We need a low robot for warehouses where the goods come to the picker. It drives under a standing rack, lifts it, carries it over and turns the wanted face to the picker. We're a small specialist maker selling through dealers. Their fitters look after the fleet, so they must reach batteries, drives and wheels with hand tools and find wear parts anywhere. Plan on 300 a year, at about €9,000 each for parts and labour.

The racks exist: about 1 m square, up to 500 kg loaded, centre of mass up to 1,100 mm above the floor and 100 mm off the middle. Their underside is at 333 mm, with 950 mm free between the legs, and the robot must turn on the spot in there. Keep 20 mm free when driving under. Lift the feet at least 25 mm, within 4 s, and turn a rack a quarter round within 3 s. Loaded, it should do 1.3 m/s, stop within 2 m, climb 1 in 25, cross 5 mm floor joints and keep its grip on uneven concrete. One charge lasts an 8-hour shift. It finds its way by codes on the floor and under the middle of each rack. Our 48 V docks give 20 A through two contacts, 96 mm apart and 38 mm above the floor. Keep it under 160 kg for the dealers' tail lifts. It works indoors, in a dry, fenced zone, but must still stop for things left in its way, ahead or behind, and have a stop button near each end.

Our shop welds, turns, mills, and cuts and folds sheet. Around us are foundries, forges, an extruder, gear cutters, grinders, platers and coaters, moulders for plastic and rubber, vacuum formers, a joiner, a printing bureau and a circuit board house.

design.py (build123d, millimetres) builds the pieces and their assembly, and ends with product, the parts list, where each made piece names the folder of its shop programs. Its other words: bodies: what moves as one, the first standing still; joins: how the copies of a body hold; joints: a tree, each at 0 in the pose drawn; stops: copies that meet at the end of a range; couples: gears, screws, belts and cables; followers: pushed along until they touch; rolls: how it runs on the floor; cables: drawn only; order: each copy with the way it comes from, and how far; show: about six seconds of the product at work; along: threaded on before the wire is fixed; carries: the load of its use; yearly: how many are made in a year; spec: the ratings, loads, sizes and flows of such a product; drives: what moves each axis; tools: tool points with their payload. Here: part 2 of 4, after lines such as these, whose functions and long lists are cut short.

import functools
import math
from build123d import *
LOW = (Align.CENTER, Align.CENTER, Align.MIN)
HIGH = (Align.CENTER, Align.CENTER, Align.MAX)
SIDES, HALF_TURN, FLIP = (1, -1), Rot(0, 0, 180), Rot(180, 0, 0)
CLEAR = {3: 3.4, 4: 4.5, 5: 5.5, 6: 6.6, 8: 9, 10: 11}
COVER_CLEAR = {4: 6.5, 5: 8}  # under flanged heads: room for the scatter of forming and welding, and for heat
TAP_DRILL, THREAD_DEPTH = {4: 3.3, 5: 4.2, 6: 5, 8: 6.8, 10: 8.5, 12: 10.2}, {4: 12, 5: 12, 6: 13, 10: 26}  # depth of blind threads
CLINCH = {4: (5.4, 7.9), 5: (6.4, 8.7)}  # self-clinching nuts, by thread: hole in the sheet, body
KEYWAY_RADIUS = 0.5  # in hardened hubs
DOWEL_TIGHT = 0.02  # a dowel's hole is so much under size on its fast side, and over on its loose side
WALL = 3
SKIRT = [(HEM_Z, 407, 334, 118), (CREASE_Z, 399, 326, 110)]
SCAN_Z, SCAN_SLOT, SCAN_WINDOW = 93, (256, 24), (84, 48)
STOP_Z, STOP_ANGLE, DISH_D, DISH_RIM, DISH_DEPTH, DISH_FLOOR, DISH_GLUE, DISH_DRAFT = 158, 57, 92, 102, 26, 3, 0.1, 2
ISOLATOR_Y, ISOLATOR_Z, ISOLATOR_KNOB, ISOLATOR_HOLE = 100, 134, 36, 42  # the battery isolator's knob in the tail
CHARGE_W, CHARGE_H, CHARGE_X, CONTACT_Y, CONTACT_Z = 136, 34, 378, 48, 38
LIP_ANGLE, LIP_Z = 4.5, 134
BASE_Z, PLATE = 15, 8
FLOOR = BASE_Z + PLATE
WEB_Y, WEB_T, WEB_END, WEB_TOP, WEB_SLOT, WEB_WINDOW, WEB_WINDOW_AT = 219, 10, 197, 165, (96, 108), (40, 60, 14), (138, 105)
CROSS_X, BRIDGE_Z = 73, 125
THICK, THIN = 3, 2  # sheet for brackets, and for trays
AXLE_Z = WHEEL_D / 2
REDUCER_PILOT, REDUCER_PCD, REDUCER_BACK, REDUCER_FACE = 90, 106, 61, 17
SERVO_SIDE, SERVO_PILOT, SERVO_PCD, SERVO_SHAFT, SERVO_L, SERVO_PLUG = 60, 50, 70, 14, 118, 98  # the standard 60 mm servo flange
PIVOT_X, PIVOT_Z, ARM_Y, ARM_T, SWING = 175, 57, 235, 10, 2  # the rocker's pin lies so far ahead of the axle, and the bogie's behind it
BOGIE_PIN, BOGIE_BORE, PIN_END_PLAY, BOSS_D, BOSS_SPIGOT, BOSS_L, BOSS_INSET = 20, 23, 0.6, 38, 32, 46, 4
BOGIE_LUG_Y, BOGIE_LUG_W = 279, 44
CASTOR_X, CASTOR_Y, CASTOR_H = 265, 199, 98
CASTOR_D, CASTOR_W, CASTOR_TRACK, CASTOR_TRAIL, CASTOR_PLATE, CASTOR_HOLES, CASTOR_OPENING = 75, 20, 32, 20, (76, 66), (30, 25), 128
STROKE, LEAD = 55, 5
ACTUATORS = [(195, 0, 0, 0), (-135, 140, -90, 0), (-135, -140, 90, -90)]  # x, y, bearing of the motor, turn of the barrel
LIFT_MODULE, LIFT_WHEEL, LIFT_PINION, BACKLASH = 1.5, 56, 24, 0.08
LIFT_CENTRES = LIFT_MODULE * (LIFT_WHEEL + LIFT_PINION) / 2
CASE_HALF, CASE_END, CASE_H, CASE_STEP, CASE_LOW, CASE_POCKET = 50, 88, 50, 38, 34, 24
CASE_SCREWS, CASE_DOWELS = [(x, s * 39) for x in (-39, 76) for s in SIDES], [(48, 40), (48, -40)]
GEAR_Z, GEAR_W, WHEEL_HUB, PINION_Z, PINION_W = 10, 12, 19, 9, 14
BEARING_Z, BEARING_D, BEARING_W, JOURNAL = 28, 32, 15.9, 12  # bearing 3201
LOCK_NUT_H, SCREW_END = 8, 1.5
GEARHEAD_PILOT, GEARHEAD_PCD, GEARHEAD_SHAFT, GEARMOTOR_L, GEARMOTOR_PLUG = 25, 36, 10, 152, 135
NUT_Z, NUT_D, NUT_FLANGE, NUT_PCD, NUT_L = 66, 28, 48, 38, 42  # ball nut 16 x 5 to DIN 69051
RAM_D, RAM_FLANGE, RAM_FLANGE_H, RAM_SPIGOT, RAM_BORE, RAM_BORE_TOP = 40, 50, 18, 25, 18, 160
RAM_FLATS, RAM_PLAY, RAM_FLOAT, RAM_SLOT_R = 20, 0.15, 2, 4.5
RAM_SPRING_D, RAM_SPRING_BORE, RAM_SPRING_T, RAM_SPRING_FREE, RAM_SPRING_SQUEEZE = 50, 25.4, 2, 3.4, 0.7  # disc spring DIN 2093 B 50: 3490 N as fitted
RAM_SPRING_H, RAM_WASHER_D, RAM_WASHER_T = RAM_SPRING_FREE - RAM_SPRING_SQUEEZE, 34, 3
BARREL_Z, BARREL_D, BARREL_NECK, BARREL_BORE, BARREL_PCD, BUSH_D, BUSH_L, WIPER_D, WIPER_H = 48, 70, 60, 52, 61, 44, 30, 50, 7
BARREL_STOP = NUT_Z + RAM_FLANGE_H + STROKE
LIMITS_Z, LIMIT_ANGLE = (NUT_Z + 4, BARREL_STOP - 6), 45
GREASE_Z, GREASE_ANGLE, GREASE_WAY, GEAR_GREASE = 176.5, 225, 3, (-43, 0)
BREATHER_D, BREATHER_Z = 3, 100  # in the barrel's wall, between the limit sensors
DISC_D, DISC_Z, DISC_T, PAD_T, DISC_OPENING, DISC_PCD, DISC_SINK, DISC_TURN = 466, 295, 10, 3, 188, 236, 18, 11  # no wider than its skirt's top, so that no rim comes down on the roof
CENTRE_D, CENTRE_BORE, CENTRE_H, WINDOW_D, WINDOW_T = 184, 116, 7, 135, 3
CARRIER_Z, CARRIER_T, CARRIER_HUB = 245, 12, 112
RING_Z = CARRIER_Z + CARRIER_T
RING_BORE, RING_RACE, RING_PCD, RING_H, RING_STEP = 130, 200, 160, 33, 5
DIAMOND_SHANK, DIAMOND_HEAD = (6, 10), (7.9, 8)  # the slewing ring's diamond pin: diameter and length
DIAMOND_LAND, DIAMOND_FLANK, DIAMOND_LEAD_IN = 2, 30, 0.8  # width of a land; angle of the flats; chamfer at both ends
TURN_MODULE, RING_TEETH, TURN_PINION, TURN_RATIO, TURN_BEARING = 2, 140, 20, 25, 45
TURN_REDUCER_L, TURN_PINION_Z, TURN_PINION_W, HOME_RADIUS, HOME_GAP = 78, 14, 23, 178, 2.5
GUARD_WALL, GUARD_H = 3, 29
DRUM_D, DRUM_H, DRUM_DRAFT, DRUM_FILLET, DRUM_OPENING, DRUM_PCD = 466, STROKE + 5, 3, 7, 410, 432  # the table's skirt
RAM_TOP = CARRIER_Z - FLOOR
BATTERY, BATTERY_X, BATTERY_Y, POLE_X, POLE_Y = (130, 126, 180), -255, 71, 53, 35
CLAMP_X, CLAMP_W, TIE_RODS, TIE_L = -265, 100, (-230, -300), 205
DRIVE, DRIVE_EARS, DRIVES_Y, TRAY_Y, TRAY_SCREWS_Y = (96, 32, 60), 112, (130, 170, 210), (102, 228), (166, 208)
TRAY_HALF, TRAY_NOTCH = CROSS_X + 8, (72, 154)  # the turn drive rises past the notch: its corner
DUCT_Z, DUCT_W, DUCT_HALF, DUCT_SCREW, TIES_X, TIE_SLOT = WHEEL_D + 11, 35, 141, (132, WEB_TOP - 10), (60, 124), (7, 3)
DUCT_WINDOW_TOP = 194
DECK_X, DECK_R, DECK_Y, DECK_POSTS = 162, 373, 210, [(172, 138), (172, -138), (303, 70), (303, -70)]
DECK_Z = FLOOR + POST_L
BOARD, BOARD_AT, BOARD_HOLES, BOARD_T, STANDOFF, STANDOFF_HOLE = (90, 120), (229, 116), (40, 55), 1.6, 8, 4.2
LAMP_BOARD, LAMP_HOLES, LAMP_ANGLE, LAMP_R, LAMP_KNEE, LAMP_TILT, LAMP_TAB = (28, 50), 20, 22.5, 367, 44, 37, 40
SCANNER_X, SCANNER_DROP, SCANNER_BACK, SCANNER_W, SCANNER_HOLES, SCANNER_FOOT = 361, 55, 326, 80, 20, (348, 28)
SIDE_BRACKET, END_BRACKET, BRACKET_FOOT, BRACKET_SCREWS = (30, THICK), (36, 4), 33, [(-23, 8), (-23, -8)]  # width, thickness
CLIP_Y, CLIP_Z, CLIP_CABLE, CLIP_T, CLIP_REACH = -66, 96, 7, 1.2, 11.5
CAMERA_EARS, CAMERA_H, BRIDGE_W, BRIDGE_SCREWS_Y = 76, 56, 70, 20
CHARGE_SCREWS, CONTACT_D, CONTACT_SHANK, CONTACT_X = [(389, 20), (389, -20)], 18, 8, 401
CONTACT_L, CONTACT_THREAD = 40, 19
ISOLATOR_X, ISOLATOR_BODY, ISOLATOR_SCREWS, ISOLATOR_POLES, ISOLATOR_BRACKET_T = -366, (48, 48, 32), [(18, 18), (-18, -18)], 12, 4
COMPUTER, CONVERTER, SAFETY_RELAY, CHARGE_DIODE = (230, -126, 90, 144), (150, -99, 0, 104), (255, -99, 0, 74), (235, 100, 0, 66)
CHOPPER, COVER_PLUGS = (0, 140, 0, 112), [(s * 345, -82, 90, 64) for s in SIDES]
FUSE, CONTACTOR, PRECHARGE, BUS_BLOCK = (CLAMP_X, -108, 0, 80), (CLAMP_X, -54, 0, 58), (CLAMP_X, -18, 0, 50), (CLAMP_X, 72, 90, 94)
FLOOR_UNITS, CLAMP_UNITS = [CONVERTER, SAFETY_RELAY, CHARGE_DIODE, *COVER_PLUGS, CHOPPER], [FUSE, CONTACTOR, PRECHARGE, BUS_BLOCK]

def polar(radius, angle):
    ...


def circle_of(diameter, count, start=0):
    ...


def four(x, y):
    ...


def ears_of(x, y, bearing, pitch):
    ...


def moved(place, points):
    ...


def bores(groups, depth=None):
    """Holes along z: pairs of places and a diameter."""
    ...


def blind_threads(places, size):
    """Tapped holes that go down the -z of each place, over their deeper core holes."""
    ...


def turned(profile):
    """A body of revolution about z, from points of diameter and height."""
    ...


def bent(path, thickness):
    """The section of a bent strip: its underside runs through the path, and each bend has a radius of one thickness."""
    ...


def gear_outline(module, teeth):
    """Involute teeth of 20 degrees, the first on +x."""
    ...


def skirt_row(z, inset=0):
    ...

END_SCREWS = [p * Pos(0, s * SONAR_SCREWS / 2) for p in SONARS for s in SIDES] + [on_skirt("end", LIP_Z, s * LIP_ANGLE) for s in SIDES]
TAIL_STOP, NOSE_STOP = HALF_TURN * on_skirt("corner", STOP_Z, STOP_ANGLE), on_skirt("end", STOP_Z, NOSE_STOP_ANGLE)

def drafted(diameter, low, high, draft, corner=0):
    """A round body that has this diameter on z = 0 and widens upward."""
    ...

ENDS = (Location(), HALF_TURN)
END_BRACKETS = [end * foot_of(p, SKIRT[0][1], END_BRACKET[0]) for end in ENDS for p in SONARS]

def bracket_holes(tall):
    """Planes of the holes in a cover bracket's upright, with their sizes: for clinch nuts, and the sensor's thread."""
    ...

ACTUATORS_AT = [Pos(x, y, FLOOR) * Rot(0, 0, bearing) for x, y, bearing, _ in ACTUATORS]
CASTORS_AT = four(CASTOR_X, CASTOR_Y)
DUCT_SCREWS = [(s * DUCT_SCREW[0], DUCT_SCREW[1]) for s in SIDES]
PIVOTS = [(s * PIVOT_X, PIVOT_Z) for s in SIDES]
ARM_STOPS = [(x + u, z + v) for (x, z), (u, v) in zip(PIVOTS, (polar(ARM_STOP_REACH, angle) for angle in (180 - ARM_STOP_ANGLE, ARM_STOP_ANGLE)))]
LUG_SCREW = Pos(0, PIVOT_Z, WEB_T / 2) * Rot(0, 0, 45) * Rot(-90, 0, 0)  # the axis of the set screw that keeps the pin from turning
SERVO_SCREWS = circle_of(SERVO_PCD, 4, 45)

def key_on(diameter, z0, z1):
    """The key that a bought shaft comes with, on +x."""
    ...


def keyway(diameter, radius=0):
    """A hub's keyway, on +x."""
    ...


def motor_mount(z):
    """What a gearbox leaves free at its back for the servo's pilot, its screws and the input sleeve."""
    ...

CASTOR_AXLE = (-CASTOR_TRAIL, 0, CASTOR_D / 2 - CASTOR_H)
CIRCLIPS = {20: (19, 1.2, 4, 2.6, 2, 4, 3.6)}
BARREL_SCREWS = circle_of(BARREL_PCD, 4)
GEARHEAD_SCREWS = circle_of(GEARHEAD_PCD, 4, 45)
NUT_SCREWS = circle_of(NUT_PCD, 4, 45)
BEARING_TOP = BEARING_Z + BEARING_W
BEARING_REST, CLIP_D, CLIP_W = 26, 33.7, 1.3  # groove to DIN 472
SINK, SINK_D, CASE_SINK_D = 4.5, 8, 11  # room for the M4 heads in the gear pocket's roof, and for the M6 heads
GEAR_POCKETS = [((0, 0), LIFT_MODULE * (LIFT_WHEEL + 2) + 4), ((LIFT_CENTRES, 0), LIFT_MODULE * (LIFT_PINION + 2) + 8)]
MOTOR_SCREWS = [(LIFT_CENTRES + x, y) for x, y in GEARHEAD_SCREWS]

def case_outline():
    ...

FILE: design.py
def make_gear_case():
    with BuildPart() as case:
        extrude(case_outline(), CASE_H)
        with Locations((CASE_STEP, 0, CASE_LOW)):
            Box(100, 200, CASE_H, align=(Align.MIN, Align.CENTER, Align.MIN), mode=Mode.SUBTRACT)
        for centre, diameter in GEAR_POCKETS:
            with Locations(centre):
                Hole(diameter / 2, CASE_POCKET)
        add(turned([(0, 0), (BEARING_REST, 0), (BEARING_REST, BEARING_Z), (BEARING_D, BEARING_Z), (BEARING_D, BEARING_TOP), (CLIP_D, BEARING_TOP),
                    (CLIP_D, BEARING_TOP + CLIP_W), (BEARING_D, BEARING_TOP + CLIP_W),
                    (BEARING_D, BARREL_Z - 0.5), (BEARING_D + 1, BARREL_Z), (BARREL_D, BARREL_Z), (BARREL_D, CASE_H - 0.4), (BARREL_D + 0.8, CASE_H), (0, CASE_H)]),
            mode=Mode.SUBTRACT)
        add(bores([(BARREL_SCREWS + MOTOR_SCREWS, CLEAR[4]), (CASE_SCREWS, CLEAR[6]), ([(LIFT_CENTRES, 0)], GEARHEAD_PILOT), ([GEAR_GREASE], TAP_DRILL[6])]),
            mode=Mode.SUBTRACT)
        add(blind_threads([Pos(*GEAR_GREASE, CASE_H)], 6), mode=Mode.SUBTRACT)
        add(bores([(BARREL_SCREWS + MOTOR_SCREWS, SINK_D)], CASE_POCKET + SINK), mode=Mode.SUBTRACT)
        add(bores([(CASE_DOWELS, 6 + DOWEL_TIGHT)], 10), mode=Mode.SUBTRACT)
        add(bores([(CASE_DOWELS, 5.8)], 12), mode=Mode.SUBTRACT)
        with Locations([(x, y, CASE_LOW) for x, y in CASE_SCREWS[:2]]):
            Cylinder(CASE_SINK_D / 2, CASE_H, align=LOW, mode=Mode.SUBTRACT)
    return case.part


BARREL_OUTSIDE = [(BARREL_NECK - 1, RAM_TOP), (BARREL_NECK, RAM_TOP - 0.5), (BARREL_NECK, BARREL_STOP + 18), (BARREL_D - 0.04, BARREL_STOP + 8),
                  (BARREL_D - 0.04, BARREL_Z + 0.4), (BARREL_D - 0.84, BARREL_Z)]
BARREL_UPPER = [(WIPER_D + 1, RAM_TOP), (WIPER_D, RAM_TOP - 1), (WIPER_D, RAM_TOP - WIPER_H), (BUSH_D + 1, RAM_TOP - WIPER_H), (BUSH_D, RAM_TOP - WIPER_H - 1),
                (BUSH_D, BARREL_STOP)]
BARREL_LOWER = [(BARREL_BORE + 1, BARREL_Z), (BARREL_BORE, BARREL_Z + 0.5), (BARREL_BORE, BARREL_STOP)]
LIMITS = [Rot(0, 0, LIMIT_ANGLE) * Pos(BARREL_D / 2, 0, z) * Rot(0, 90, 0) for z in LIMITS_Z]
BARREL_GREASE = Rot(0, 0, GREASE_ANGLE) * Pos(BARREL_NECK / 2, 0, GREASE_Z) * Rot(0, 90, 0)  # between the two bushes
BARREL_BREATHER = Rot(0, 0, LIMIT_ANGLE) * Pos(BARREL_D / 2, 0, BREATHER_Z) * Rot(0, 90, 0)


def make_barrel():
    """Its inner shoulder stops the ram, its top the carrier. The air that the ram displaces passes the breather."""
    with BuildPart() as barrel:
        add(turned(BARREL_OUTSIDE + BARREL_LOWER + BARREL_UPPER[::-1]))
        add(blind_threads([Pos(x, y, BARREL_Z) * FLIP for x, y in BARREL_SCREWS], 4), mode=Mode.SUBTRACT)
        with Locations(LIMITS):
            Hole(8 / 2, 14)
        with Locations(BARREL_GREASE):
            Hole(6 / 2, 12)
        with Locations(BARREL_BREATHER):
            Hole(BREATHER_D / 2, BARREL_D / 2)
    return barrel.part


RAM_END = RAM_TOP + CARRIER_T + RAM_SPRING_H
RAM_OUTSIDE = [(RAM_SPIGOT - 1.6, RAM_END), (RAM_SPIGOT, RAM_END - 0.8), (RAM_SPIGOT, RAM_TOP), (RAM_D - 2, RAM_TOP), (RAM_D - 0.05, RAM_TOP - 2),
               (RAM_D - 0.05, NUT_Z + RAM_FLANGE_H), (RAM_FLANGE, NUT_Z + RAM_FLANGE_H), (RAM_FLANGE, NUT_Z)]
RAM_GREASE = Pos(RAM_D / 2, 0, GREASE_Z - STROKE / 2) * Rot(0, 90, 0)
RAM_INSIDE = [(NUT_D + 1, NUT_Z), (NUT_D, NUT_Z + 0.5), (NUT_D, NUT_Z + NUT_L - 8), (RAM_BORE, NUT_Z + NUT_L - 8)]


def make_ram():
    """The spigot's flats slide in the carrier and keep the ram from turning. At half stroke its cross hole leads the barrel's grease to screw and nut."""
    with BuildPart() as ram:
        add(turned([(0, RAM_END), *RAM_OUTSIDE, *RAM_INSIDE, (RAM_BORE, RAM_BORE_TOP), (0, RAM_BORE_TOP)]))
        with Locations([(0, s * (RAM_FLATS - RAM_PLAY + RAM_D) / 2, RAM_TOP) for s in SIDES]):
            Box(RAM_D, RAM_D, RAM_D, align=LOW, mode=Mode.SUBTRACT)
        add(blind_threads([Pos(x, y, NUT_Z) * FLIP for x, y in NUT_SCREWS], 5), mode=Mode.SUBTRACT)
        add(blind_threads([Pos(0, 0, RAM_END)], 10), mode=Mode.SUBTRACT)
        with Locations(RAM_GREASE):
            Hole(GREASE_WAY / 2, RAM_D / 2)
    return ram.part


def make_ram_spring():
    """As fitted; its outer edge stands on z = 0."""
    with BuildPart() as spring:
        add(turned([(RAM_SPRING_D, 0), (RAM_SPRING_D, RAM_SPRING_T), (RAM_SPRING_BORE, RAM_SPRING_H), (RAM_SPRING_BORE, RAM_SPRING_H - RAM_SPRING_T)]))
    return spring.part


def make_lift_wheel():
    """Its hub bears on the bearing's inner ring."""
    with BuildPart() as wheel:
        extrude(gear_outline(LIFT_MODULE, LIFT_WHEEL), GEAR_W, dir=(0, 0, 1))
        Cylinder(WHEEL_HUB / 2, BEARING_Z - GEAR_Z, align=LOW)
        with Locations((0, 0, BEARING_Z - GEAR_Z)):
            CounterSinkHole(JOURNAL / 2, JOURNAL / 2 + 0.4, None, 90)
        add(keyway(JOURNAL), mode=Mode.SUBTRACT)
    return wheel.part


def make_pinion(module, teeth, width, bore, keyway_radius=0):
    with BuildPart() as pinion:
        extrude(gear_outline(module, teeth), width, dir=(0, 0, 1))
        for place in (Pos(0, 0, width), FLIP):
            with Locations(place):
                CounterSinkHole(bore / 2, bore / 2 + 0.4, width, 90)
        add(keyway(bore, keyway_radius), mode=Mode.SUBTRACT)
    return pinion.part


def make_lift_pinion():
    return make_pinion(LIFT_MODULE, LIFT_PINION, PINION_W, GEARHEAD_SHAFT)


def make_ball_screw():
    top = NUT_Z + NUT_L - 8 + STROKE
    with BuildPart() as screw:
        add(turned([(0, SCREW_END), (9, SCREW_END), (10, SCREW_END + 0.5), (10, GEAR_Z + 0.5), (JOURNAL - 0.01, GEAR_Z + 1), (JOURNAL - 0.01, BEARING_TOP),
                    (16, BEARING_TOP), (16, top - 1), (14, top), (0, top)]))
        add(Pos(JOURNAL / 2 - 2.5, 0, GEAR_Z + 7) * Rot(0, 90, 0) * make_key(), mode=Mode.SUBTRACT)
    return screw.part


def make_ball_nut():
    with BuildPart() as nut:
        add(turned([(16, -10), (NUT_FLANGE, -10), (NUT_FLANGE, 0), (NUT_D - 0.02, 0), (NUT_D - 0.02, NUT_L - 10.5), (NUT_D - 1, NUT_L - 10), (16, NUT_L - 10)]))
        Box(NUT_FLANGE, 40, 2 * NUT_L, mode=Mode.INTERSECT)
        add(bores([(NUT_SCREWS + circle_of(NUT_PCD, 2), CLEAR[5])]), mode=Mode.SUBTRACT)
    return nut.part


def make_gearmotor_case():
    """Planetary stage, stator, brake and encoder cap; z = 0 is its face, and the shaft points down."""
    with BuildPart() as case:
        add(turned([(0, -2), (GEARHEAD_PILOT - 1, -2), (GEARHEAD_PILOT - 0.02, -1.5), (GEARHEAD_PILOT - 0.02, 0), (43, 0), (43, 42), (0, 42)]))
        for bottom, top, side in ((42, 50, 42), (50, 100, 39), (100, 128, 40), (128, GEARMOTOR_L, 38)):
            with BuildSketch(Plane.XY.offset(bottom)):
                RectangleRounded(side, side, 7)
            extrude(amount=top - bottom)
        with Locations((20, 0, GEARMOTOR_PLUG)):
            Box(16, 14, 18)
        with Locations(GEARHEAD_SCREWS):
            Cylinder(4 / 2, 9, align=LOW, mode=Mode.SUBTRACT)
        add(turned([(0, -3), (13.1, -3), (13.1, 11.9), (28.2, 11.9), (28.2, 30.1), (0, 30.1)]), mode=Mode.SUBTRACT)
    return case.part


def make_gearmotor_output():
    shoulder, end = PINION_Z + PINION_W - CASE_LOW, PINION_Z + 0.5 - CASE_LOW
    with BuildPart() as output:
        add(turned([(4, end), (GEARHEAD_SHAFT - 0.01, end), (GEARHEAD_SHAFT - 0.01, shoulder), (13, shoulder), (13, 12), (28, 12), (28, 30), (0, 30), (0, end + 11),
                    (4, end + 11)]))
        add(key_on(GEARHEAD_SHAFT, end + 1.5, shoulder - 2))
    return output.part


def make_bearing_ring(outer):
    with BuildPart() as ring:
        race, edge = (22.05, BEARING_D) if outer else (21.95, JOURNAL)
        rim = 26 if outer else 18
        add(turned([(edge, 0), (rim, 0), (rim, 2), (race, 2), (race, 6), (race + 2, 6 + 0.05 * (not outer)), (race + 2, BEARING_W - 6 - 0.05 * (not outer)),
                    (race, BEARING_W - 6), (race, BEARING_W - 2), (rim, BEARING_W - 2), (rim, BEARING_W), (edge, BEARING_W)]))
    return ring.part


# ================================================================ Turntable
TURN_AT = polar(TURN_MODULE * (RING_TEETH + TURN_PINION) / 2, TURN_BEARING)
HOME_AT = polar(HOME_RADIUS, -TURN_BEARING)
FLAG_AT = polar(HOME_RADIUS, -TURN_BEARING - DISC_TURN)
RAMS_AT = [(x, y) for x, y, _, _ in ACTUATORS]
RAM_SEATS = [Pos(x, y) * Rot(0, 0, math.degrees(math.atan2(y, x))) for x, y in RAMS_AT]
RING_SCREWS, RING_DOWELS, CENTRE_SCREWS = circle_of(RING_PCD, 8, 22.5), circle_of(RING_PCD, 2), circle_of(RING_PCD, 4, 45)
RING_PIN_SEATS = list(zip(RING_DOWELS, (8, DIAMOND_SHANK[0])))  # in the carrier, for the round dowel and the diamond pin: place and size
DISC_SCREWS = circle_of(DISC_PCD, 6)  # to hoist the robot, two opposite ones give way to long M8 eye bolts
DRUM_SCREWS = circle_of(DRUM_PCD, 6, 30)
TURN_SCREWS = [(TURN_AT[0] + x, TURN_AT[1] + y) for x, y in SERVO_SCREWS]
GUARD_SCREWS = [(TURN_AT[0] + x, TURN_AT[1] + y) for x, y in (polar(SERVO_PCD / 2, TURN_BEARING + s * 45) for s in SIDES)]


def ram_slots():
    with BuildSketch() as slots:
        with Locations(RAM_SEATS):
            RectangleRounded(RAM_SPIGOT + RAM_FLOAT, RAM_FLATS, RAM_SLOT_R)
    return slots.sketch


def make_carrier():
    """Disc springs hold it down on the rams' shoulders, in three radial slots: a ram that leans, or runs 2 mm ahead, binds nothing"""
    with BuildPart() as carrier:
        with BuildSketch() as outline:
            Circle(CARRIER_HUB)
            for (x, y), tip, root in [(at, 32, 75) for at in RAMS_AT] + [(TURN_AT, 46, 60), (HOME_AT, 16, 28)]:
                with Locations(Rot(0, 0, math.degrees(math.atan2(y, x)))):
                    reach = math.hypot(x, y)
                    lean = math.asin((root - tip) / (reach - 60))
                    nose = (reach + tip * math.sin(lean), tip * math.cos(lean))
                    heel = (60 + root * math.sin(lean), root * math.cos(lean))
                    Polygon((heel[0], -heel[1]), (nose[0], -nose[1]), nose, heel, align=None)
                with Locations((x, y)):
                    Circle(tip)
            fillet([v for v in outline.vertices() if math.hypot(v.X, v.Y) < 150], 10)
            Circle(RING_BORE / 2, mode=Mode.SUBTRACT)
        extrude(amount=CARRIER_T)
        extrude(ram_slots(), CARRIER_T, mode=Mode.SUBTRACT)
        add(bores([([TURN_AT], SERVO_PILOT)]), mode=Mode.SUBTRACT)
        seats = [wire for wire in carrier.faces().sort_by(Axis.Z)[0].inner_wires() if wire.bounding_box().center().length > CARRIER_HUB]
        chamfer([edge for wire in seats for edge in wire.edges()], 0.6)
        add(bores([(GUARD_SCREWS, 4), (RING_SCREWS + [HOME_AT], 8), (TURN_SCREWS, CLEAR[5])]), mode=Mode.SUBTRACT)
        add(bores([([at], d - DOWEL_TIGHT) for at, d in RING_PIN_SEATS]), mode=Mode.SUBTRACT)
    return carrier.part


def make_diamond_pin():
    """The round dowel locates the slewing ring, and this pin only clocks it: it is pressed in to its head, with its lands across the line between the two"""
    (shank_d, shank_l), (head_d, head_l), lead = DIAMOND_SHANK, DIAMOND_HEAD, DIAMOND_LEAD_IN
    top, slope = shank_l + head_l, math.tan(math.radians(DIAMOND_FLANK))
    apex = (math.sqrt(head_d ** 2 - DIAMOND_LAND ** 2) + DIAMOND_LAND / slope) / 2
    with BuildPart() as pin:
        add(turned([(0, 0), (shank_d - 2 * lead, 0), (shank_d, lead), (shank_d, shank_l), (head_d, shank_l), (head_d, top - lead), (head_d - 2 * lead, top), (0, top)]))
        with BuildSketch(Plane.XY.offset(shank_l)):
            Circle(shank_d)
            Polygon((apex * slope, 0), (0, apex), (-apex * slope, 0), (0, -apex), align=None, mode=Mode.SUBTRACT)
        extrude(amount=head_l, mode=Mode.SUBTRACT)
    return pin.part


def make_inner_ring():
    with BuildPart() as ring:
        add(turned([(RING_BORE, 0), (RING_RACE, 0), (RING_RACE, 15), (RING_RACE + 8, 19), (RING_RACE, 23), (RING_RACE, RING_H), (RING_BORE, RING_H)]))
        with Locations([(x, y, RING_H) for x, y in RING_SCREWS]):
            CounterBoreHole(CLEAR[8] / 2, 7.5, 9)
        with Locations([(x, y, RING_H) for x, y in CENTRE_SCREWS]):
            Hole(4 / 2, 10)
        add(bores([(RING_DOWELS, 8 + DOWEL_TIGHT)], 10), mode=Mode.SUBTRACT)
    return ring.part


def make_outer_ring():
    """One hole goes right through, for the gearbox's screw that lies under the ring"""
    top, race = RING_H + RING_STEP, RING_RACE + 0.1
    with BuildPart() as ring:
        extrude(Pos(0, 0, RING_STEP) * gear_outline(TURN_MODULE, RING_TEETH), 20, dir=(0, 0, 1))
        with Locations((0, 0, RING_STEP)):
            Cylinder(133, RING_H, align=LOW)
        add(turned([(0, 0), (race, 0), (race, 15), (race + 8, 19), (race, 23), (race, top), (0, top)]), mode=Mode.SUBTRACT)
        with Locations([(x, y, top) for x, y in DISC_SCREWS]):
            Hole(8 / 2, 20)
        add(bores([([polar(math.hypot(*TURN_AT) - SERVO_PCD / 2, 30)], 10)]), mode=Mode.SUBTRACT)
    return ring.part


def make_turn_reducer():
    """z = 0 bears under the carrier"""
    with BuildPart() as case:
        for top, height in ((0, 14), (18 - TURN_REDUCER_L, 18)):
            with BuildSketch(Plane.XY.offset(top)):
                RectangleRounded(62, 62, 5)
            extrude(amount=-height)
        add(turned([(0, -TURN_REDUCER_L), (60, -TURN_REDUCER_L), (60, 0), (SERVO_PILOT - 0.02, 0), (SERVO_PILOT - 0.02, 2.5), (SERVO_PILOT - 1, 3), (0, 3)]))
        add(turned([(0, -37.1), (40.2, -37.1), (40.2, -17.9), (18.1, -17.9), (18.1, 4), (0, 4)]), mode=Mode.SUBTRACT)
        add(motor_mount(-TURN_REDUCER_L), mode=Mode.SUBTRACT)
        with Locations(SERVO_SCREWS):
            Cylinder(5 / 2, 11, align=HIGH, mode=Mode.SUBTRACT)
    return case.part


def make_turn_output():
    end = TURN_PINION_Z + TURN_PINION_W - 0.5
    with BuildPart() as output:
        add(turned([(0, -37), (40, -37), (40, -18), (18, -18), (18, TURN_PINION_Z), (SERVO_SHAFT - 0.01, TURN_PINION_Z), (SERVO_SHAFT - 0.01, end), (5, end),
                    (5, end - 13), (0, end - 13)]))
        add(key_on(SERVO_SHAFT, TURN_PINION_Z + 2, end - 2))
    return output.part


def make_turn_pinion():
    return make_pinion(TURN_MODULE, TURN_PINION, TURN_PINION_W, SERVO_SHAFT, KEYWAY_RADIUS)


def make_pinion_guard():
    """Keeps fingers out of the mesh when the table is up. It clears the heads of the gearbox's screws, and has two of its own"""
    room, ring = TURN_MODULE * (TURN_PINION + 2) / 2 + 3, TURN_MODULE * (RING_TEETH + 2) / 2 + 2
    with BuildPart() as guard:
        for radius, height in ((SERVO_PCD / 2 + 8, GUARD_WALL), (room + GUARD_WALL, GUARD_H)):
            with BuildSketch() as outline:
                with Locations(TURN_AT):
                    Circle(radius)
                    Circle(room, mode=Mode.SUBTRACT)
                Circle(ring, mode=Mode.SUBTRACT)
                fillet([v for v in outline.vertices() if math.hypot(v.X, v.Y) < ring + 0.1], 1.2)
            extrude(amount=height)
        add(bores([(GUARD_SCREWS, CLEAR[4]), (TURN_SCREWS, 11)]), mode=Mode.SUBTRACT)
    return guard.part


def make_disc():
    with BuildPart() as disc:
        Cylinder(DISC_D / 2, DISC_T, align=LOW)
        Hole(DISC_OPENING / 2)
        chamfer(disc.faces().sort_by(Axis.Z)[-1].edges(), 0.5)
        with Locations([(x, y, DISC_T) for x, y in DISC_SCREWS]):
            CounterSinkHole(CLEAR[8] / 2, DISC_SINK / 2, None, 90)
        add(bores([([FLAG_AT], 6), (DRUM_SCREWS, 4)]), mode=Mode.SUBTRACT)  # for the home flag and the skirt
    return disc.part


def drum(inset, height):
    """The body of the table's skirt, or the room so far inside it; z = 0 bears under the disc."""
    return FLIP * drafted(DRUM_D - 2 * inset, inset, height, DRUM_DRAFT, DRUM_FILLET - inset)


def make_table_skirt():
    """Stays in the roof's opening through the whole stroke, and keeps hands and dirt from gear, rams and electrics"""
    with BuildPart() as skirt:
        add(drum(0, DRUM_H))
        add(drum(WALL, DRUM_H + 1), mode=Mode.SUBTRACT)
        Hole(DRUM_OPENING / 2)
        add(bores([(DRUM_SCREWS, COVER_CLEAR[4])]), mode=Mode.SUBTRACT)
    return skirt.part


PAD_D, PAD_HOLES = DISC_D - 2, [([(0, 0)], DISC_OPENING + 1), (DISC_SCREWS, 22)]


def make_pad():
    with BuildPart() as pad:
        with BuildSketch():
            Circle(PAD_D / 2)
        extrude(amount=PAD_T)
        add(bores(PAD_HOLES), mode=Mode.SUBTRACT)
    return pad.part


CENTRE_EDGE = [(CENTRE_D - 2, CENTRE_H), (CENTRE_D, CENTRE_H - 1)]
CENTRE_MOUTH = [(CENTRE_BORE + 6, CENTRE_H), (CENTRE_BORE, CENTRE_H - 3)]
CENTRE_SEAT = [(WINDOW_D + 0.6, 0), (WINDOW_D + 0.6, WINDOW_T), (CENTRE_BORE, WINDOW_T)]


def make_centre_ring():
    """Holds the camera's window down on the inner ring."""
    with BuildPart() as ring:
        add(turned([(CENTRE_D, 0), *CENTRE_EDGE[::-1], *CENTRE_MOUTH, *CENTRE_SEAT[::-1]]))
        add(bores([(CENTRE_SCREWS, CLEAR[4])]), mode=Mode.SUBTRACT)
    return ring.part


def make_window():
    with BuildPart() as window:
        Cylinder(WINDOW_D / 2, WINDOW_T, align=LOW)
    return window.part


# ================================================================ Trays and brackets
BRIDGE_SCREWS = four(CROSS_X, BRIDGE_SCREWS_Y)
CAMERA_SCREWS = circle_of(CAMERA_EARS, 2)
TRAY_SCREWS = [(s * CROSS_X, y) for s in SIDES for y in TRAY_SCREWS_Y]
DRIVE_SCREWS = [(s * DRIVE_EARS / 2, y) for y in DRIVES_Y for s in SIDES]
CLAMP_STUDS = [p for unit in CLAMP_UNITS for p in ears_of(*unit)]
LAMPS_AT = [Rot(0, 0, s * LAMP_ANGLE) * Pos(LAMP_R, 0, DECK_Z + THIN) for s in SIDES]
LAMP_FEET = [(-46, 14), (-46, -14)]
LAMP_SEAT = Pos(0, 0, LAMP_KNEE) * Rot(0, 90 - LAMP_TILT, 0) * Pos(-LAMP_TAB + LAMP_BOARD[0] / 2, 0, -THIN)
LAMP_STANDOFFS = [LAMP_SEAT * Pos(0, s * LAMP_HOLES) for s in SIDES]
DECK_NUTS = ears_of(*COMPUTER) + [p for place in LAMPS_AT for p in moved(place, LAMP_FEET)]
DECK_STANDOFFS = [(BOARD_AT[0] + x, BOARD_AT[1] + y) for x, y in four(*BOARD_HOLES)]

SCANNER_SCREWS = [(SCANNER_X + x, y) for x, y in four(SCANNER_HOLES, SCANNER_HOLES)]
SHELF = SCAN_Z + SCANNER_DROP - FLOOR
FOOT_NUTS = [(SCANNER_FOOT[0], s * SCANNER_FOOT[1]) for s in SIDES]
LIP_NUTS = [Pos(0, 0, -FLOOR) * p for p in END_SCREWS[4:]]


def make_camera_bridge():
    half, span = BRIDGE_W / 2, CROSS_X - PLATE / 2 - 3
    with BuildPart() as bridge:
        extrude(Plane.YZ * bent([(-half, -16), (-half, 0), (half, 0), (half, -16)], THICK), span, both=True)
        with BuildSketch():
            RectangleRounded(2 * CROSS_X + 16, BRIDGE_W - 2 * THICK - 4, 4)
        extrude(amount=THICK)
        add(bores([(BRIDGE_SCREWS + CAMERA_SCREWS, CLEAR[4])]), mode=Mode.SUBTRACT)
    return bridge.part


def make_drive_tray():
    """Notched, so that the turn drive rises 10 clear of it."""
    inner, outer = TRAY_Y
    with BuildPart() as tray:
        extrude(Plane.YZ * bent([(inner, 20), (inner, 0), (outer, 0)], THICK), TRAY_HALF, both=True)
        with BuildSketch():
            with Locations(TRAY_NOTCH):
                RectangleRounded(TRAY_HALF, outer, 4, align=(Align.MIN, Align.MAX))
        extrude(amount=DRIVE[2], mode=Mode.SUBTRACT)
        add(bores([(TRAY_SCREWS, CLEAR[4]), (DRIVE_SCREWS, CLINCH[4][0])]), mode=Mode.SUBTRACT)
    return tray.part


def make_cable_duct():
    """The leads that run fore and aft are tied down in it, and a wheel that is drawn off its pilot lifts out past it. z = 0 bears on the side web, and y is the robot's height."""
    low = DUCT_SCREW[1] - 9
    with BuildPart() as duct:
        extrude(Plane.YZ * bent([(low, 0), (DUCT_Z + THIN, 0), (DUCT_Z + THIN, DUCT_W - THIN), (DUCT_Z + 16, DUCT_W - THIN)], THIN), DUCT_HALF, both=True)
        with BuildSketch():
            with Locations((0, low)):
                RectangleRounded(2 * DUCT_SCREW[0] - 30, 2 * (DUCT_WINDOW_TOP - low), 8)
        extrude(amount=THIN, mode=Mode.SUBTRACT)
        add(bores([(DUCT_SCREWS, CLEAR[5])]), mode=Mode.SUBTRACT)
        with Locations([(s * x, DUCT_Z, z) for s in SIDES for x in TIES_X for z in (11, DUCT_W - 11)]):
            Box(TIE_SLOT[0], 3 * THIN, TIE_SLOT[1], mode=Mode.SUBTRACT)
    return duct.part


def make_battery_tray():
    half = BATTERY[0] / 2 + 2 * THIN
    with BuildPart() as tray:
        extrude(Plane.XZ * bent([(-half, 18), (-half, 0), (half, 0), (half, 18)], THIN), BATTERY_Y + BATTERY[1] / 2, both=True)
        add(bores([([(x - BATTERY_X, 0) for x in TIE_RODS], CLEAR[6])]), mode=Mode.SUBTRACT)
    return tray.part


def make_battery_clamp():
    """Holds both boxes down, and carries fuse, contactor, precharge and bus block on flush studs, so that no screw points at the cells."""
    half = BATTERY_Y + BATTERY[1] / 2 + 1
    with BuildPart() as clamp:
        extrude(Plane.YZ * bent([(-half, -18), (-half, 0), (half, 0), (half, -18)], THICK), CLAMP_W / 2, both=True)
        add(bores([([(x - CLAMP_X, 0) for x in TIE_RODS], CLEAR[6]), ([(x - CLAMP_X, y) for x, y in CLAMP_STUDS], 4)]), mode=Mode.SUBTRACT)
    return clamp.part


BATTERY_PAD, BATTERY_PAD_HOLES = (CLAMP_W, 2 * BATTERY_Y + BATTERY[1] - 10, 4), [([(x - CLAMP_X, 0) for x in TIE_RODS], 8)]


def make_battery_pad():
    """Lies between the boxes and their clamp."""
    with BuildPart() as pad:
        with BuildSketch():
            RectangleRounded(*BATTERY_PAD)
        extrude(amount=PAD_T)
        add(bores(BATTERY_PAD_HOLES), mode=Mode.SUBTRACT)
    return pad.part


def make_deck():
    with BuildPart() as deck:
        with BuildSketch() as outline:
            Circle(DECK_R)
            with Locations((DECK_X, 0)):
                Rectangle(DECK_R, 2 * DECK_Y, align=(Align.MIN, Align.CENTER), mode=Mode.INTERSECT)
                Rectangle(2 * 128, 92, mode=Mode.SUBTRACT)
            with Locations((SCANNER_BACK - 6, 0)):
                Rectangle(100, SCANNER_W + 50, align=(Align.MIN, Align.CENTER), mode=Mode.SUBTRACT)
            fillet(outline.vertices(), 6)
        extrude(amount=THIN)
        add(bores([(DECK_POSTS, CLEAR[4]), (DECK_NUTS, CLINCH[4][0]), (DECK_STANDOFFS, STANDOFF_HOLE)]), mode=Mode.SUBTRACT)
    return deck.part


def make_lamp_bracket():
    tip = polar(LAMP_TAB, 90 + LAMP_TILT)
    with BuildPart() as bracket:
        extrude(Plane.XZ * bent([(-54, 0), (0, 0), (0, LAMP_KNEE), (tip[0], LAMP_KNEE + tip[1])], THIN), LAMP_BOARD[1] / 2 + 3, both=True)
        add(bores([(LAMP_FEET, CLEAR[4])], 10), mode=Mode.SUBTRACT)
        with Locations(LAMP_STANDOFFS):
            Hole(STANDOFF_HOLE / 2, 5)
    return bracket.part


def make_scanner_bracket():
    """The scanner hangs under its shelf; two tabs take the cover's screws."""
    lip = lambda z: skirt_row(z + FLOOR, WALL + 0.1)[1]
    with BuildPart() as bracket:
        extrude(Plane.XZ * bent([(SCANNER_X + 28, SHELF + THICK), (SCANNER_BACK, SHELF + THICK), (SCANNER_BACK, 0), (SCANNER_FOOT[0] + 10, 0)], THICK), SCANNER_W / 2,
                both=True)
        for s in SIDES:
            low = LIP_Z - 9 - FLOOR
            tab = bent([(lip(low), low), (lip(SHELF + THICK), SHELF + THICK), (SCANNER_X, SHELF + THICK)], THICK)
            extrude(Rot(0, 0, s * LIP_ANGLE) * (Plane.XZ * tab), 7.5, both=True)
        with Locations([(x, y, SHELF) for x, y in SCANNER_SCREWS]):
            Hole(CLEAR[3] / 2, 5)
        add(bores([(FOOT_NUTS, CLINCH[5][0])], 10), mode=Mode.SUBTRACT)
        with Locations(LIP_NUTS):
            Hole(CLINCH[5][0] / 2, 8)
    return bracket.part


ISOLATOR_SEAT = Pos(-ISOLATOR_BRACKET_T, 0, ISOLATOR_Z - FLOOR) * Plane.YZ.location  # behind its bracket's upright


def make_isolator_bracket():
    """Holds the isolator on the frame, so that the tail comes off over its knob."""
    with BuildPart() as bracket:
        extrude(Plane.XZ * bent([(-BRACKET_FOOT, 0), (0, 0), (0, ISOLATOR_Z + ISOLATOR_BODY[1] / 2 - FLOOR)], ISOLATOR_BRACKET_T), ISOLATOR_BODY[0] / 2, both=True)
        add(bores([(BRACKET_SCREWS, CLEAR[5])], 10), mode=Mode.SUBTRACT)
        with Locations(ISOLATOR_SEAT):
            Hole(ISOLATOR_KNOB / 2 + 0.5, 10)
            with Locations(ISOLATOR_SCREWS):
                Hole(CLEAR[4] / 2, 10)
    return bracket.part


def charge_outline():
    with BuildSketch() as outline:
        Circle(SKIRT[0][1] - 1)
        with Locations((CHARGE_X, 0)):
            Rectangle(100, CHARGE_W, align=(Align.MIN, Align.CENTER), mode=Mode.INTERSECT)
        fillet(outline.vertices(), 3)
    return outline.sketch


CONTACTS_AT = [Pos(CONTACT_X, s * CONTACT_Y, CONTACT_Z - FLOOR) * Rot(0, 90, 0) for s in SIDES]


def make_charge_block():
    with BuildPart() as block:
        extrude(charge_outline(), CHARGE_H - 1)
        add(bores([(CHARGE_SCREWS, CLEAR[5])]), mode=Mode.SUBTRACT)
        with Locations(CONTACTS_AT):
            Hole(CONTACT_SHANK / 2 + 0.1, 40)
            Cylinder(CONTACT_D / 2 + 0.25, 10, align=LOW, mode=Mode.SUBTRACT)
    return block.part


CONTACT_PROFILE = [(CONTACT_SHANK - 1.6, -CONTACT_L), (CONTACT_SHANK, 0.8 - CONTACT_L), (CONTACT_SHANK, 0), (CONTACT_D, 0), (CONTACT_D, 3), (CONTACT_D - 2, 4)]


def make_charge_contact():
    """A stud terminal: one nut holds it in the block, and the cable's lug lies between that nut and a second."""
    with BuildPart() as contact:
        add(turned([(0, -CONTACT_L), *CONTACT_PROFILE, (0, 4)]))
    return contact.part


def make_board(size, holes):
    with BuildPart() as board:
        with BuildSketch():
            RectangleRounded(*size, 2)
        extrude(amount=BOARD_T)
        add(bores([(holes, 3.2)]), mode=Mode.SUBTRACT)
    return board.part


def make_controller_board():
    return make_board(BOARD, four(*BOARD_HOLES))


def make_lamp_board():
    return make_board(LAMP_BOARD, [(0, s * LAMP_HOLES) for s in SIDES])


# ================================================================ Bought electrics
def eared(length, width, height, pitch, lumps=(), fins=0, foot=None):
    """A case on a foot 3 thick with a screw hole at each end of x; lumps are its plugs and terminals: place and size."""
    with BuildPart() as unit:
        with BuildSketch():
            RectangleRounded(pitch + 10, foot or min(width, 30), 3)
        extrude(amount=3)
        with BuildSketch():
            RectangleRounded(length, width, min(width / 2 - 1, 20 if length == width else 3))
        extrude(amount=height)
        if fins:
            with Locations((0, 0, height)), GridLocations(0, width / (fins + 1), 1, fins):
                Box(length, width / (fins + 1) / 2, 10, mode=Mode.SUBTRACT)
        for place, size in lumps:
            with Locations(place):
                Box(*size)
        add(bores([(circle_of(pitch, 2), CLEAR[4])]), mode=Mode.SUBTRACT)
    return unit.part


def make_servo_drive():
    return eared(*DRIVE, DRIVE_EARS, [((s * DRIVE[0] / 2, y, 34), (6, 11, 46)) for s in SIDES for y in (-8, 8)], fins=4)


def make_computer():
    return eared(130, 92, 48, COMPUTER[3], [((0, s * 46, 24), (110, 6, 16)) for s in SIDES] + [((-55, 36, 62), (9, 9, 44))], fins=9, foot=60)  # ports and the Wi-Fi aerial


def make_converter():
    return eared(88, 52, 28, CONVERTER[3], [((s * 30, 0, 30), (12, 36, 14)) for s in SIDES], fins=5)


def make_safety_relay():
    return eared(60, 45, 62, SAFETY_RELAY[3], [((s * 22, 0, 64), (10, 41, 8)) for s in SIDES])


def make_contactor():
    return eared(42, 42, 40, CONTACTOR[3], [((0, s * 12, 43), (10, 10, 10)) for s in SIDES], foot=18)


def make_precharge():
    return eared(34, 18, 22, PRECHARGE[3], [((0, 0, 24), (28, 8, 6))])


def make_charge_diode():
    return eared(50, 42, 26, CHARGE_DIODE[3], [((0, s * 12, 28), (10, 10, 12)) for s in SIDES], fins=3)


def make_brake_chopper():
    return eared(96, 50, 26, CHOPPER[3], [((-36, 25, 12), (16, 10, 12))], fins=5)


def make_cover_plug():
    """A coupler, with the cover's plug and the harness's in it."""
    return eared(48, 30, 30, COVER_PLUGS[0][3], [((s * 12, 0, 38), (23, 26, 20)) for s in SIDES])


def make_fuse():
    """The grip on top pulls the fuse out."""
    return eared(66, 26, 24, FUSE[3], [((s * 24, 0, 26), (12, 14, 10)) for s in SIDES] + [((0, 0, 32), (24, 5, 20))])


def make_isolator():
    """z = 0 bears on its bracket; the two shrouded terminals are on top."""
    _, height, depth = ISOLATOR_BODY
    with BuildPart() as body:
        Box(*ISOLATOR_BODY, align=HIGH)
        fillet(body.edges().filter_by(Axis.Z), 3)
        with Locations([(s * ISOLATOR_POLES, height / 2, -depth / 2 - 4) for s in SIDES]):
            Box(16, 20, 16)
        add(turned([(0, 0), (12.1, 0), (12.1, -7.9), (20.2, -7.9), (20.2, -16.1), (0, -16.1)]), mode=Mode.SUBTRACT)
        with Locations(ISOLATOR_SCREWS):
            Cylinder(4 / 2, 9, align=HIGH, mode=Mode.SUBTRACT)
    return body.part


def make_isolator_knob():
    """Its wing has a hole for a padlock."""
    with BuildPart() as knob:
        add(turned([(0, -16), (20, -16), (20, -8), (12, -8), (12, 0.1), (ISOLATOR_KNOB, 0.1), (ISOLATOR_KNOB, 22), (ISOLATOR_KNOB - 2, 23), (0, 23)]))
        with BuildSketch(Plane.XY.offset(23)):
            SlotOverall(ISOLATOR_KNOB - 4, 10, rotation=90)
        extrude(amount=16)
        with Locations((0, 0, 32)):
            Cylinder(3, 20, rotation=(0, 90, 0), mode=Mode.SUBTRACT)
    return knob.part


def make_bus_block():
    return eared(80, 44, 34, BUS_BLOCK[3], [((0, y, 35), (72, 9, 6)) for y in (-14, 0, 14)])


def make_battery():
    with BuildPart() as battery:
        with BuildSketch():
            RectangleRounded(*BATTERY[:2], 5)
        extrude(amount=BATTERY[2])
        with Locations([(POLE_X, s * POLE_Y, BATTERY[2]) for s in SIDES]):
            Cylinder(9, 20, align=LOW)
        with Locations((POLE_X, 0, BATTERY[2])):
            Cylinder(6, 8, align=LOW)
    return battery.part


def make_camera():
    """Case, lens and ring light; it looks along +z."""
    with BuildPart() as camera:
        add(eared(36, 36, CAMERA_H - 14, CAMERA_EARS, [((18, 0, 24), (10, 12, 10))]))
        add(turned([(0, CAMERA_H - 14), (62, CAMERA_H - 14), (62, CAMERA_H - 4), (30, CAMERA_H - 7), (24, CAMERA_H - 7), (24, CAMERA_H), (18, CAMERA_H),
                    (0, CAMERA_H - 2)]))
    return camera.part


def make_scanner():
    """It hangs from z = 0."""
    with BuildPart() as scanner:
        with BuildSketch():
            RectangleRounded(54, 54, 7)
        extrude(amount=-38)
        add(turned([(0, -38), (50, -38), (44, -SCANNER_DROP - 14), (38, -SCANNER_DROP - 19), (0, -SCANNER_DROP - 19)]))
        with Locations((-12, -27, -20)):
            Cylinder(6, 16, rotation=(90, 0, 0))
        with Locations(four(SCANNER_HOLES, SCANNER_HOLES)):
            Cylinder(3 / 2, 8, align=HIGH, mode=Mode.SUBTRACT)
    return scanner.part


def make_rod(diameter, length):
    """Barrel sensors and threaded rod; the face lies on z = 0."""
    with BuildPart() as rod:
        Cylinder(diameter / 2, length, align=HIGH)
        chamfer(rod.edges().filter_by(GeomType.CIRCLE), 0.6)
    return rod.part


def make_stop_body():
    with BuildPart() as body:
        add(turned([(0, -22), (22, -22), (22, 0), (29.5, 0), (29.5, 11), (14.1, 11), (14.1, -1), (16.2, -1), (16.2, -8), (0, -8)]))
    return body.part


def make_stop_head():
    with BuildPart() as head:
        add(turned([(0, -3), (16, -3), (16, -1), (14, -1), (14, 17), (58, 17), (60, 19), (60, 26), (50, 31), (26, 34), (0, 35)]))
        fillet([e for e in head.edges().filter_by(GeomType.CIRCLE) if e.arc_center.Z > 25], 5)
    return head.part


def make_stop_contacts():
    with BuildPart() as contacts:
        with Locations((0, 0, -15)):
            Box(38, 30, 32, align=HIGH)
            Cylinder(11, 7, align=HIGH, mode=Mode.SUBTRACT)
    return contacts.part


def make_panel_button():
    with BuildPart() as button:
        add(turned([(0, -30), (22, -30), (22, -18), (30, -18), (30, 0), (35, 0), (35, 1), (32, 2.5), (25, 2.5), (25, 1), (24, 1), (24, 2.5), (0, 3)]))
    return button.part


def make_brake_release():
    """A key switch; its key is left off."""
    with BuildPart() as switch:
        add(turned([(0, -30), (22, -30), (22, -18), (30, -18), (30, 0), (35, 0), (35, 1), (32, 2.5), (17, 2.5), (17, 4), (0, 4)]))
        with Locations((0, 0, 4)):
            Box(2, 8, 12, mode=Mode.SUBTRACT)
    return switch.part


def make_service_socket():
    """With its cap on."""
    with BuildPart() as socket:
        add(turned([(0, -30), (26, -30), (26, -18), (30, -18), (30, 0), (36, 0), (36, 2), (33, 2), (33, 7), (31, 8), (0, 8)]))
    return socket.part


# ================================================================ Standard parts
HEADS = {3: (5.5, 2.5), 4: (7, 3), 5: (8.5, 4), 6: (10, 5), 8: (13, 6), 10: (16, 8), 12: (18, 10)}  # ISO 4762: head, key
BUTTON_HEADS = {3: (5.7, 1.65, 2), 4: (7.6, 2.2, 2.5), 5: (9.5, 2.75, 3)}  # ISO 7380: head, height, key
BUTTON_FLANGES = {4: (9.4, 0.8), 5: (11.8, 1)}  # ISO 7380-2: diameter, thickness


@functools.cache
def make_screw(d, length, kind="cap"):
    if kind == "cap":
        (across, key), top = HEADS[d], d
        head = [(d, 0), (across, 0), (across, 0.9 * d), (across - 0.2 * d, d)]
    elif kind == "button":
        across, top, key = BUTTON_HEADS[d]
        head = [(d, 0), (across, 0), (across, 0.15 * top), (0.8 * across, 0.65 * top), (0.45 * across, top)]
    elif kind == "flanged":
        (across, top, key), (flange, rim) = BUTTON_HEADS[d], BUTTON_FLANGES[d]
        head = [(d, 0), (flange, 0), (flange, rim), (0.92 * across, rim), (0.74 * across, 0.74 * top), (0.45 * across, top)]
    elif kind == "set":  # ISO 4026
        top, key, head = 0, d / 2, [(d, 0)]
    else:  # ISO 10642
        top, key, head = 0, 5, [(d, -0.62 * d), (2.24 * d, 0)]
    with BuildPart() as screw:
        add(turned([(0, -length), (0.8 * d, -length), (d, 0.1 * d - length), *head, (0, top)]))
        with BuildSketch(Plane.XY.offset(top)):
            RegularPolygon(key / 2, 6, major_radius=False)
        extrude(amount=-0.35 * d, mode=Mode.SUBTRACT)
    return screw.part


def make_nut(d, flats, height):
    with BuildPart() as nut:
        with BuildSketch():
            RegularPolygon(flats / 2, 6, major_radius=False)
            Circle(d / 2, mode=Mode.SUBTRACT)
        extrude(amount=height)
    return nut.part


def make_lock_nut(d, flats, height, collar):
    """ISO 10511"""
    with BuildPart() as nut:
        add(make_nut(d, flats, height))
        with Locations((0, 0, height)):
            Cone(0.47 * flats, 0.4 * flats, collar, align=LOW)
        Hole(d / 2)
    return nut.part


def make_clinch_nut(d):
    """Its body stands on the sheet's far face, and its shank goes into the hole."""
    shank, body = CLINCH[d]
    with BuildPart() as nut:
        add(turned([(d, -0.9), (shank, -0.9), (shank, 0), (body, 0), (body, 2), (d, 2)]))
    return nut.part


def make_cable_clip():
    """A P-clip, closed; the cable runs along y."""
    outer = CLIP_CABLE / 2 + CLIP_T
    with BuildPart() as clip:
        with BuildSketch(Plane.XZ):
            Rectangle(CLIP_REACH + 5, 2 * CLIP_T, align=(Align.MIN, Align.MIN))
            with Locations((0, outer)):
                Circle(outer)
                Circle(CLIP_CABLE / 2, mode=Mode.SUBTRACT)
        extrude(amount=5, both=True)
        add(bores([([(CLIP_REACH, 0)], 4.4)]), mode=Mode.SUBTRACT)
    return clip.part


def make_ring(bore, outside, height):
    """Washers, plain bushes, standoffs and wipers; with no bore, pins and rods."""
    with BuildPart() as ring:
        Cylinder(outside / 2, height, align=LOW)
        if bore:
            Hole(bore / 2)
    return ring.part


def make_external_circlip_ring(shaft):
    groove, thickness, lug, back, hole, wide, gap = CIRCLIPS[shaft]
    inner = groove / 2  # it sits on the groove's floor
    across = (gap + wide) / 2  # from the middle to a plier hole
    with BuildPart() as ring:
        with BuildSketch() as flat:
            with Locations((0, 0.2 * back)):
                Circle(inner + 0.8 * back)  # off centre: the ring thins towards its lugs
            with Locations((-across, -0.6 * inner), (across, -0.6 * inner)):
                Rectangle(wide, inner + lug, align=(Align.CENTER, Align.MAX))
            Circle(inner + lug, mode=Mode.INTERSECT)
            Circle(inner, mode=Mode.SUBTRACT)
            Rectangle(gap, inner + 2 * lug, align=(Align.CENTER, Align.MAX), mode=Mode.SUBTRACT)
            fillet(flat.vertices(), 0.15 * back)
            down = math.sqrt((inner + lug - hole) ** 2 - across**2)
            with Locations((-across, -down), (across, -down)):
                Circle(hole / 2, mode=Mode.SUBTRACT)  # for the pliers
        extrude(amount=thickness)
    return ring.part


INTERNAL_CIRCLIP_T = 1.2  # ring thickness
INTERNAL_CIRCLIP_LUG = 5.4  # height of the lugs, across the ring
INTERNAL_CIRCLIP_B = 3.2  # ring's width opposite the gap
INTERNAL_CIRCLIP_HOLE = 2.5  # plier holes
INTERNAL_CIRCLIP_GROOVE = 33.7  # groove diameter
INTERNAL_CIRCLIP_GAP = 6.6  # gap between the lugs, fitted


def make_internal_circlip_ring():
    outer = INTERNAL_CIRCLIP_GROOVE / 2  # it presses on the groove's floor
    reach, across = outer - INTERNAL_CIRCLIP_LUG + INTERNAL_CIRCLIP_HOLE, INTERNAL_CIRCLIP_GAP / 2 + INTERNAL_CIRCLIP_HOLE  # a plier hole from the middle of the ring, and of the gap
    turn = math.asin(across / reach)
    with BuildPart() as ring:
        with BuildSketch() as flat:
            Circle(outer + INTERNAL_CIRCLIP_B)
            with Locations((0, -0.2 * INTERNAL_CIRCLIP_B)):
                Circle(outer - 0.8 * INTERNAL_CIRCLIP_B, mode=Mode.SUBTRACT)  # off centre: the ring thins towards its lugs
            with Locations(Location((0, 0, 0), (0, 0, math.degrees(turn)))):
                with Locations((-INTERNAL_CIRCLIP_GAP / 4, -outer)):
                    Rectangle(2 * INTERNAL_CIRCLIP_HOLE + INTERNAL_CIRCLIP_GAP / 2, 2 * INTERNAL_CIRCLIP_LUG)
            mirror(about=Plane.YZ)
            Circle(outer, mode=Mode.INTERSECT)
            Rectangle(INTERNAL_CIRCLIP_GAP, 2 * outer, align=(Align.CENTER, Align.MAX), mode=Mode.SUBTRACT)
            fillet(flat.vertices(), 0.2 * INTERNAL_CIRCLIP_B)
            with Locations(*[(side * across, -reach * math.cos(turn)) for side in (-1, 1)]):
                Circle(INTERNAL_CIRCLIP_HOLE / 2, mode=Mode.SUBTRACT)  # for the pliers
        extrude(amount=INTERNAL_CIRCLIP_T)
    return ring.part


def make_flanged_bush(bore, outside, length, flange):
    wall = (outside - bore) / 2
    with BuildPart() as bush:
        add(turned([(bore + 0.02, wall - length), (outside, wall - length), (outside, 0), (flange, 0), (flange, wall), (bore + 0.02, wall)]))
    return bush.part


GREASE_NIPPLE_D = 6  # thread, major diameter
GREASE_NIPPLE_DEEP = 5.5  # length of the thread
GREASE_NIPPLE_AF = 7  # hexagon, across flats
GREASE_NIPPLE_BODY = 3  # height of the hexagon
GREASE_NIPPLE_ANGLE = 0  # the head's lean from the thread's axis
GREASE_NIPPLE_Z = 3  # height at which the head's axis leaves the thread's
GREASE_NIPPLE_OUT = 0  # along the head's axis to its foot
GREASE_NIPPLE_HEAD = 6.5  # diameter of the head's bead, which the coupler grips


def make_grease_nipple_nipple():
    lean = math.radians(GREASE_NIPPLE_ANGLE)
    along = (math.sin(lean), 0, math.cos(lean))
    with BuildPart() as nipple:
        Cylinder(GREASE_NIPPLE_D / 2, GREASE_NIPPLE_DEEP, align=(Align.CENTER, Align.CENTER, Align.MAX))
        chamfer(nipple.edges().group_by(Axis.Z)[0], 0.6)
        with BuildSketch():
            RegularPolygon(GREASE_NIPPLE_AF / 2, 6, major_radius=False, rotation=30)  # a flat faces +x
        extrude(amount=GREASE_NIPPLE_BODY)
        with BuildSketch(Plane(origin=(0, 0, GREASE_NIPPLE_Z), x_dir=(along[2], 0, -along[0]), z_dir=(0, -1, 0))):  # half the head
            f = GREASE_NIPPLE_OUT
            Polygon((0, 0), (3, 0), (3, f), (2.45, f + 1.4), (2.45, f + 2.8), (GREASE_NIPPLE_HEAD / 2, f + 3.8), (GREASE_NIPPLE_HEAD / 2, f + 4.9), (1.6, f + 7.5), (0, f + 7.5), align=None)
        revolve(axis=Axis((0, 0, GREASE_NIPPLE_Z), along))
        with Locations(Plane(origin=(0, 0, GREASE_NIPPLE_Z), x_dir=(along[2], 0, -along[0]), z_dir=along).offset(GREASE_NIPPLE_OUT + 7.5)):
            Cylinder(1, 1, mode=Mode.SUBTRACT)
            with Locations((0, 0, -0.9)):
                Sphere(0.9)  # the ball that closes it
        with Locations((0, 0, -GREASE_NIPPLE_DEEP)):
            Cylinder(1.25, GREASE_NIPPLE_DEEP + GREASE_NIPPLE_Z, align=(Align.CENTER, Align.CENTER, Align.MIN), mode=Mode.SUBTRACT)
    return nipple.part


def make_key():
    with BuildPart() as key:
        with BuildSketch():
            SlotOverall(10, 4)
        extrude(amount=4)
    return key.part


# ================================================================ Places
SIDE_NAMES = ["left", "right"]
CORNER_NAMES = [f"{end} {side}" for end in ("front", "rear") for side in SIDE_NAMES]
ARM_NAMES = [f"{side} {arm}" for arm in ("rocker", "bogie") for side in SIDE_NAMES]
CASTOR_NAMES = [f"{corner} castor {k}" for corner in CORNER_NAMES for k in (1, 2)]
ACTUATOR_NAMES = ["front", "left", "right"]


def upright(x, inner, thickness):
    """The left and the right place of a plate that stands fore and aft, with its inner face so far from the middle."""
    return [Pos(x, s * (inner + thickness / 2) + thickness / 2, 0) * Rot(90, 0, 0) for s in SIDES]


def outward(x, y, z):
    """A left and a right place whose z points out of the robot."""
    return [Pos(x, s * y, z) * Rot(-90 * s, 0, 0) for s in SIDES]


AXLES = [end * Pos(0, ARM_Y + ARM_T, AXLE_Z) * Rot(-90, 0, 0) for end in ENDS]
TURN_DRIVE = Pos(*TURN_AT, CARRIER_Z)
SERVOS = [axle * Pos(0, 0, -REDUCER_BACK) * Rot(0, 0, -90) for axle in AXLES] + [TURN_DRIVE * Pos(0, 0, -TURN_REDUCER_L) * Rot(0, 0, -90)]
DUCTS = [end * Pos(0, WEB_Y + WEB_T, 0) * HALF_TURN * Rot(90, 0, 0) for end in ENDS]
HUBS = [axle * Pos(0, 0, REDUCER_FACE) for axle in AXLES]
ARMS = upright(0, ARM_Y, ARM_T)
# Four of each, in the order of the corners
BOSSES, BOGIE_PINS = ([place for x, z in PIVOTS for place in outward(x, y, z)] for y in (ARM_Y - BOSS_INSET, BOGIE_LUG_Y + WEB_T))
BOGIE_STOPS = [place for x, z in ARM_STOPS for place in outward(x, WEB_Y + WEB_T, z)]
BOGIE_LUGS = [place for x, _ in PIVOTS for place in upright(x, BOGIE_LUG_Y, WEB_T)]
PIN_SCREWS = [lug * LUG_SCREW * Pos(0, 0, (BOGIE_PIN - 0.03) / 2 + 10) for lug in BOGIE_LUGS]
CASTORS = [Pos(x, y, CASTOR_H) for x, y in CASTORS_AT]
CASTOR_WHEELS = [castor * Pos(CASTOR_AXLE) * Pos(0, s * CASTOR_TRACK / 2) for castor in CASTORS for s in SIDES]
RAMS = [Pos(0, 0, FLOOR) * seat for seat in RAM_SEATS]
BARRELS = [place * Rot(0, 0, turn) for place, (*_, turn) in zip(ACTUATORS_AT, ACTUATORS)]
GEARMOTORS = [place * Pos(LIFT_CENTRES, 0, CASE_LOW) for place in ACTUATORS_AT]
LIFT_PINIONS = [place * Pos(LIFT_CENTRES, 0, 0) * Rot(0, 0, 180 / LIFT_PINION) for place in ACTUATORS_AT]
LIMIT_SENSORS = [barrel * limit for barrel in BARRELS for limit in LIMITS]
LIMIT_FACE, LIMIT_L, HOME_L, SONAR_L = (BARREL_BORE - BARREL_D) / 2 + 0.3, 30, 50, 36
RING = Pos(0, 0, RING_Z)
TABLE = Rot(0, 0, DISC_TURN)
TURN_SHAFT = TURN_DRIVE * Rot(0, 0, TURN_BEARING + 180 + 180 / TURN_PINION + (TURN_BEARING - DISC_TURN) * RING_TEETH / TURN_PINION)
HOME_FACE = DISC_Z - 6 - HOME_GAP
TRAYS = [end * Pos(0, 0, WEB_TOP) for end in ENDS]
SONAR_SEATS = [bracket * bracket_holes(True)[2][0] * Pos(0, 0, -WALL - 0.42) for bracket in END_BRACKETS]
SCANNER_BRACKETS = [end * Pos(0, 0, FLOOR) for end in ENDS]
LAMP_BOARDS = [place * LAMP_SEAT * Pos(0, 0, STANDOFF) for place in LAMPS_AT]
CONTROLLER = Pos(*BOARD_AT, DECK_Z + STANDOFF)
STOP_BUTTONS = [place * Pos(0, 0, DISH_FLOOR - DISH_DEPTH) for place in (TAIL_STOP, NOSE_STOP)]
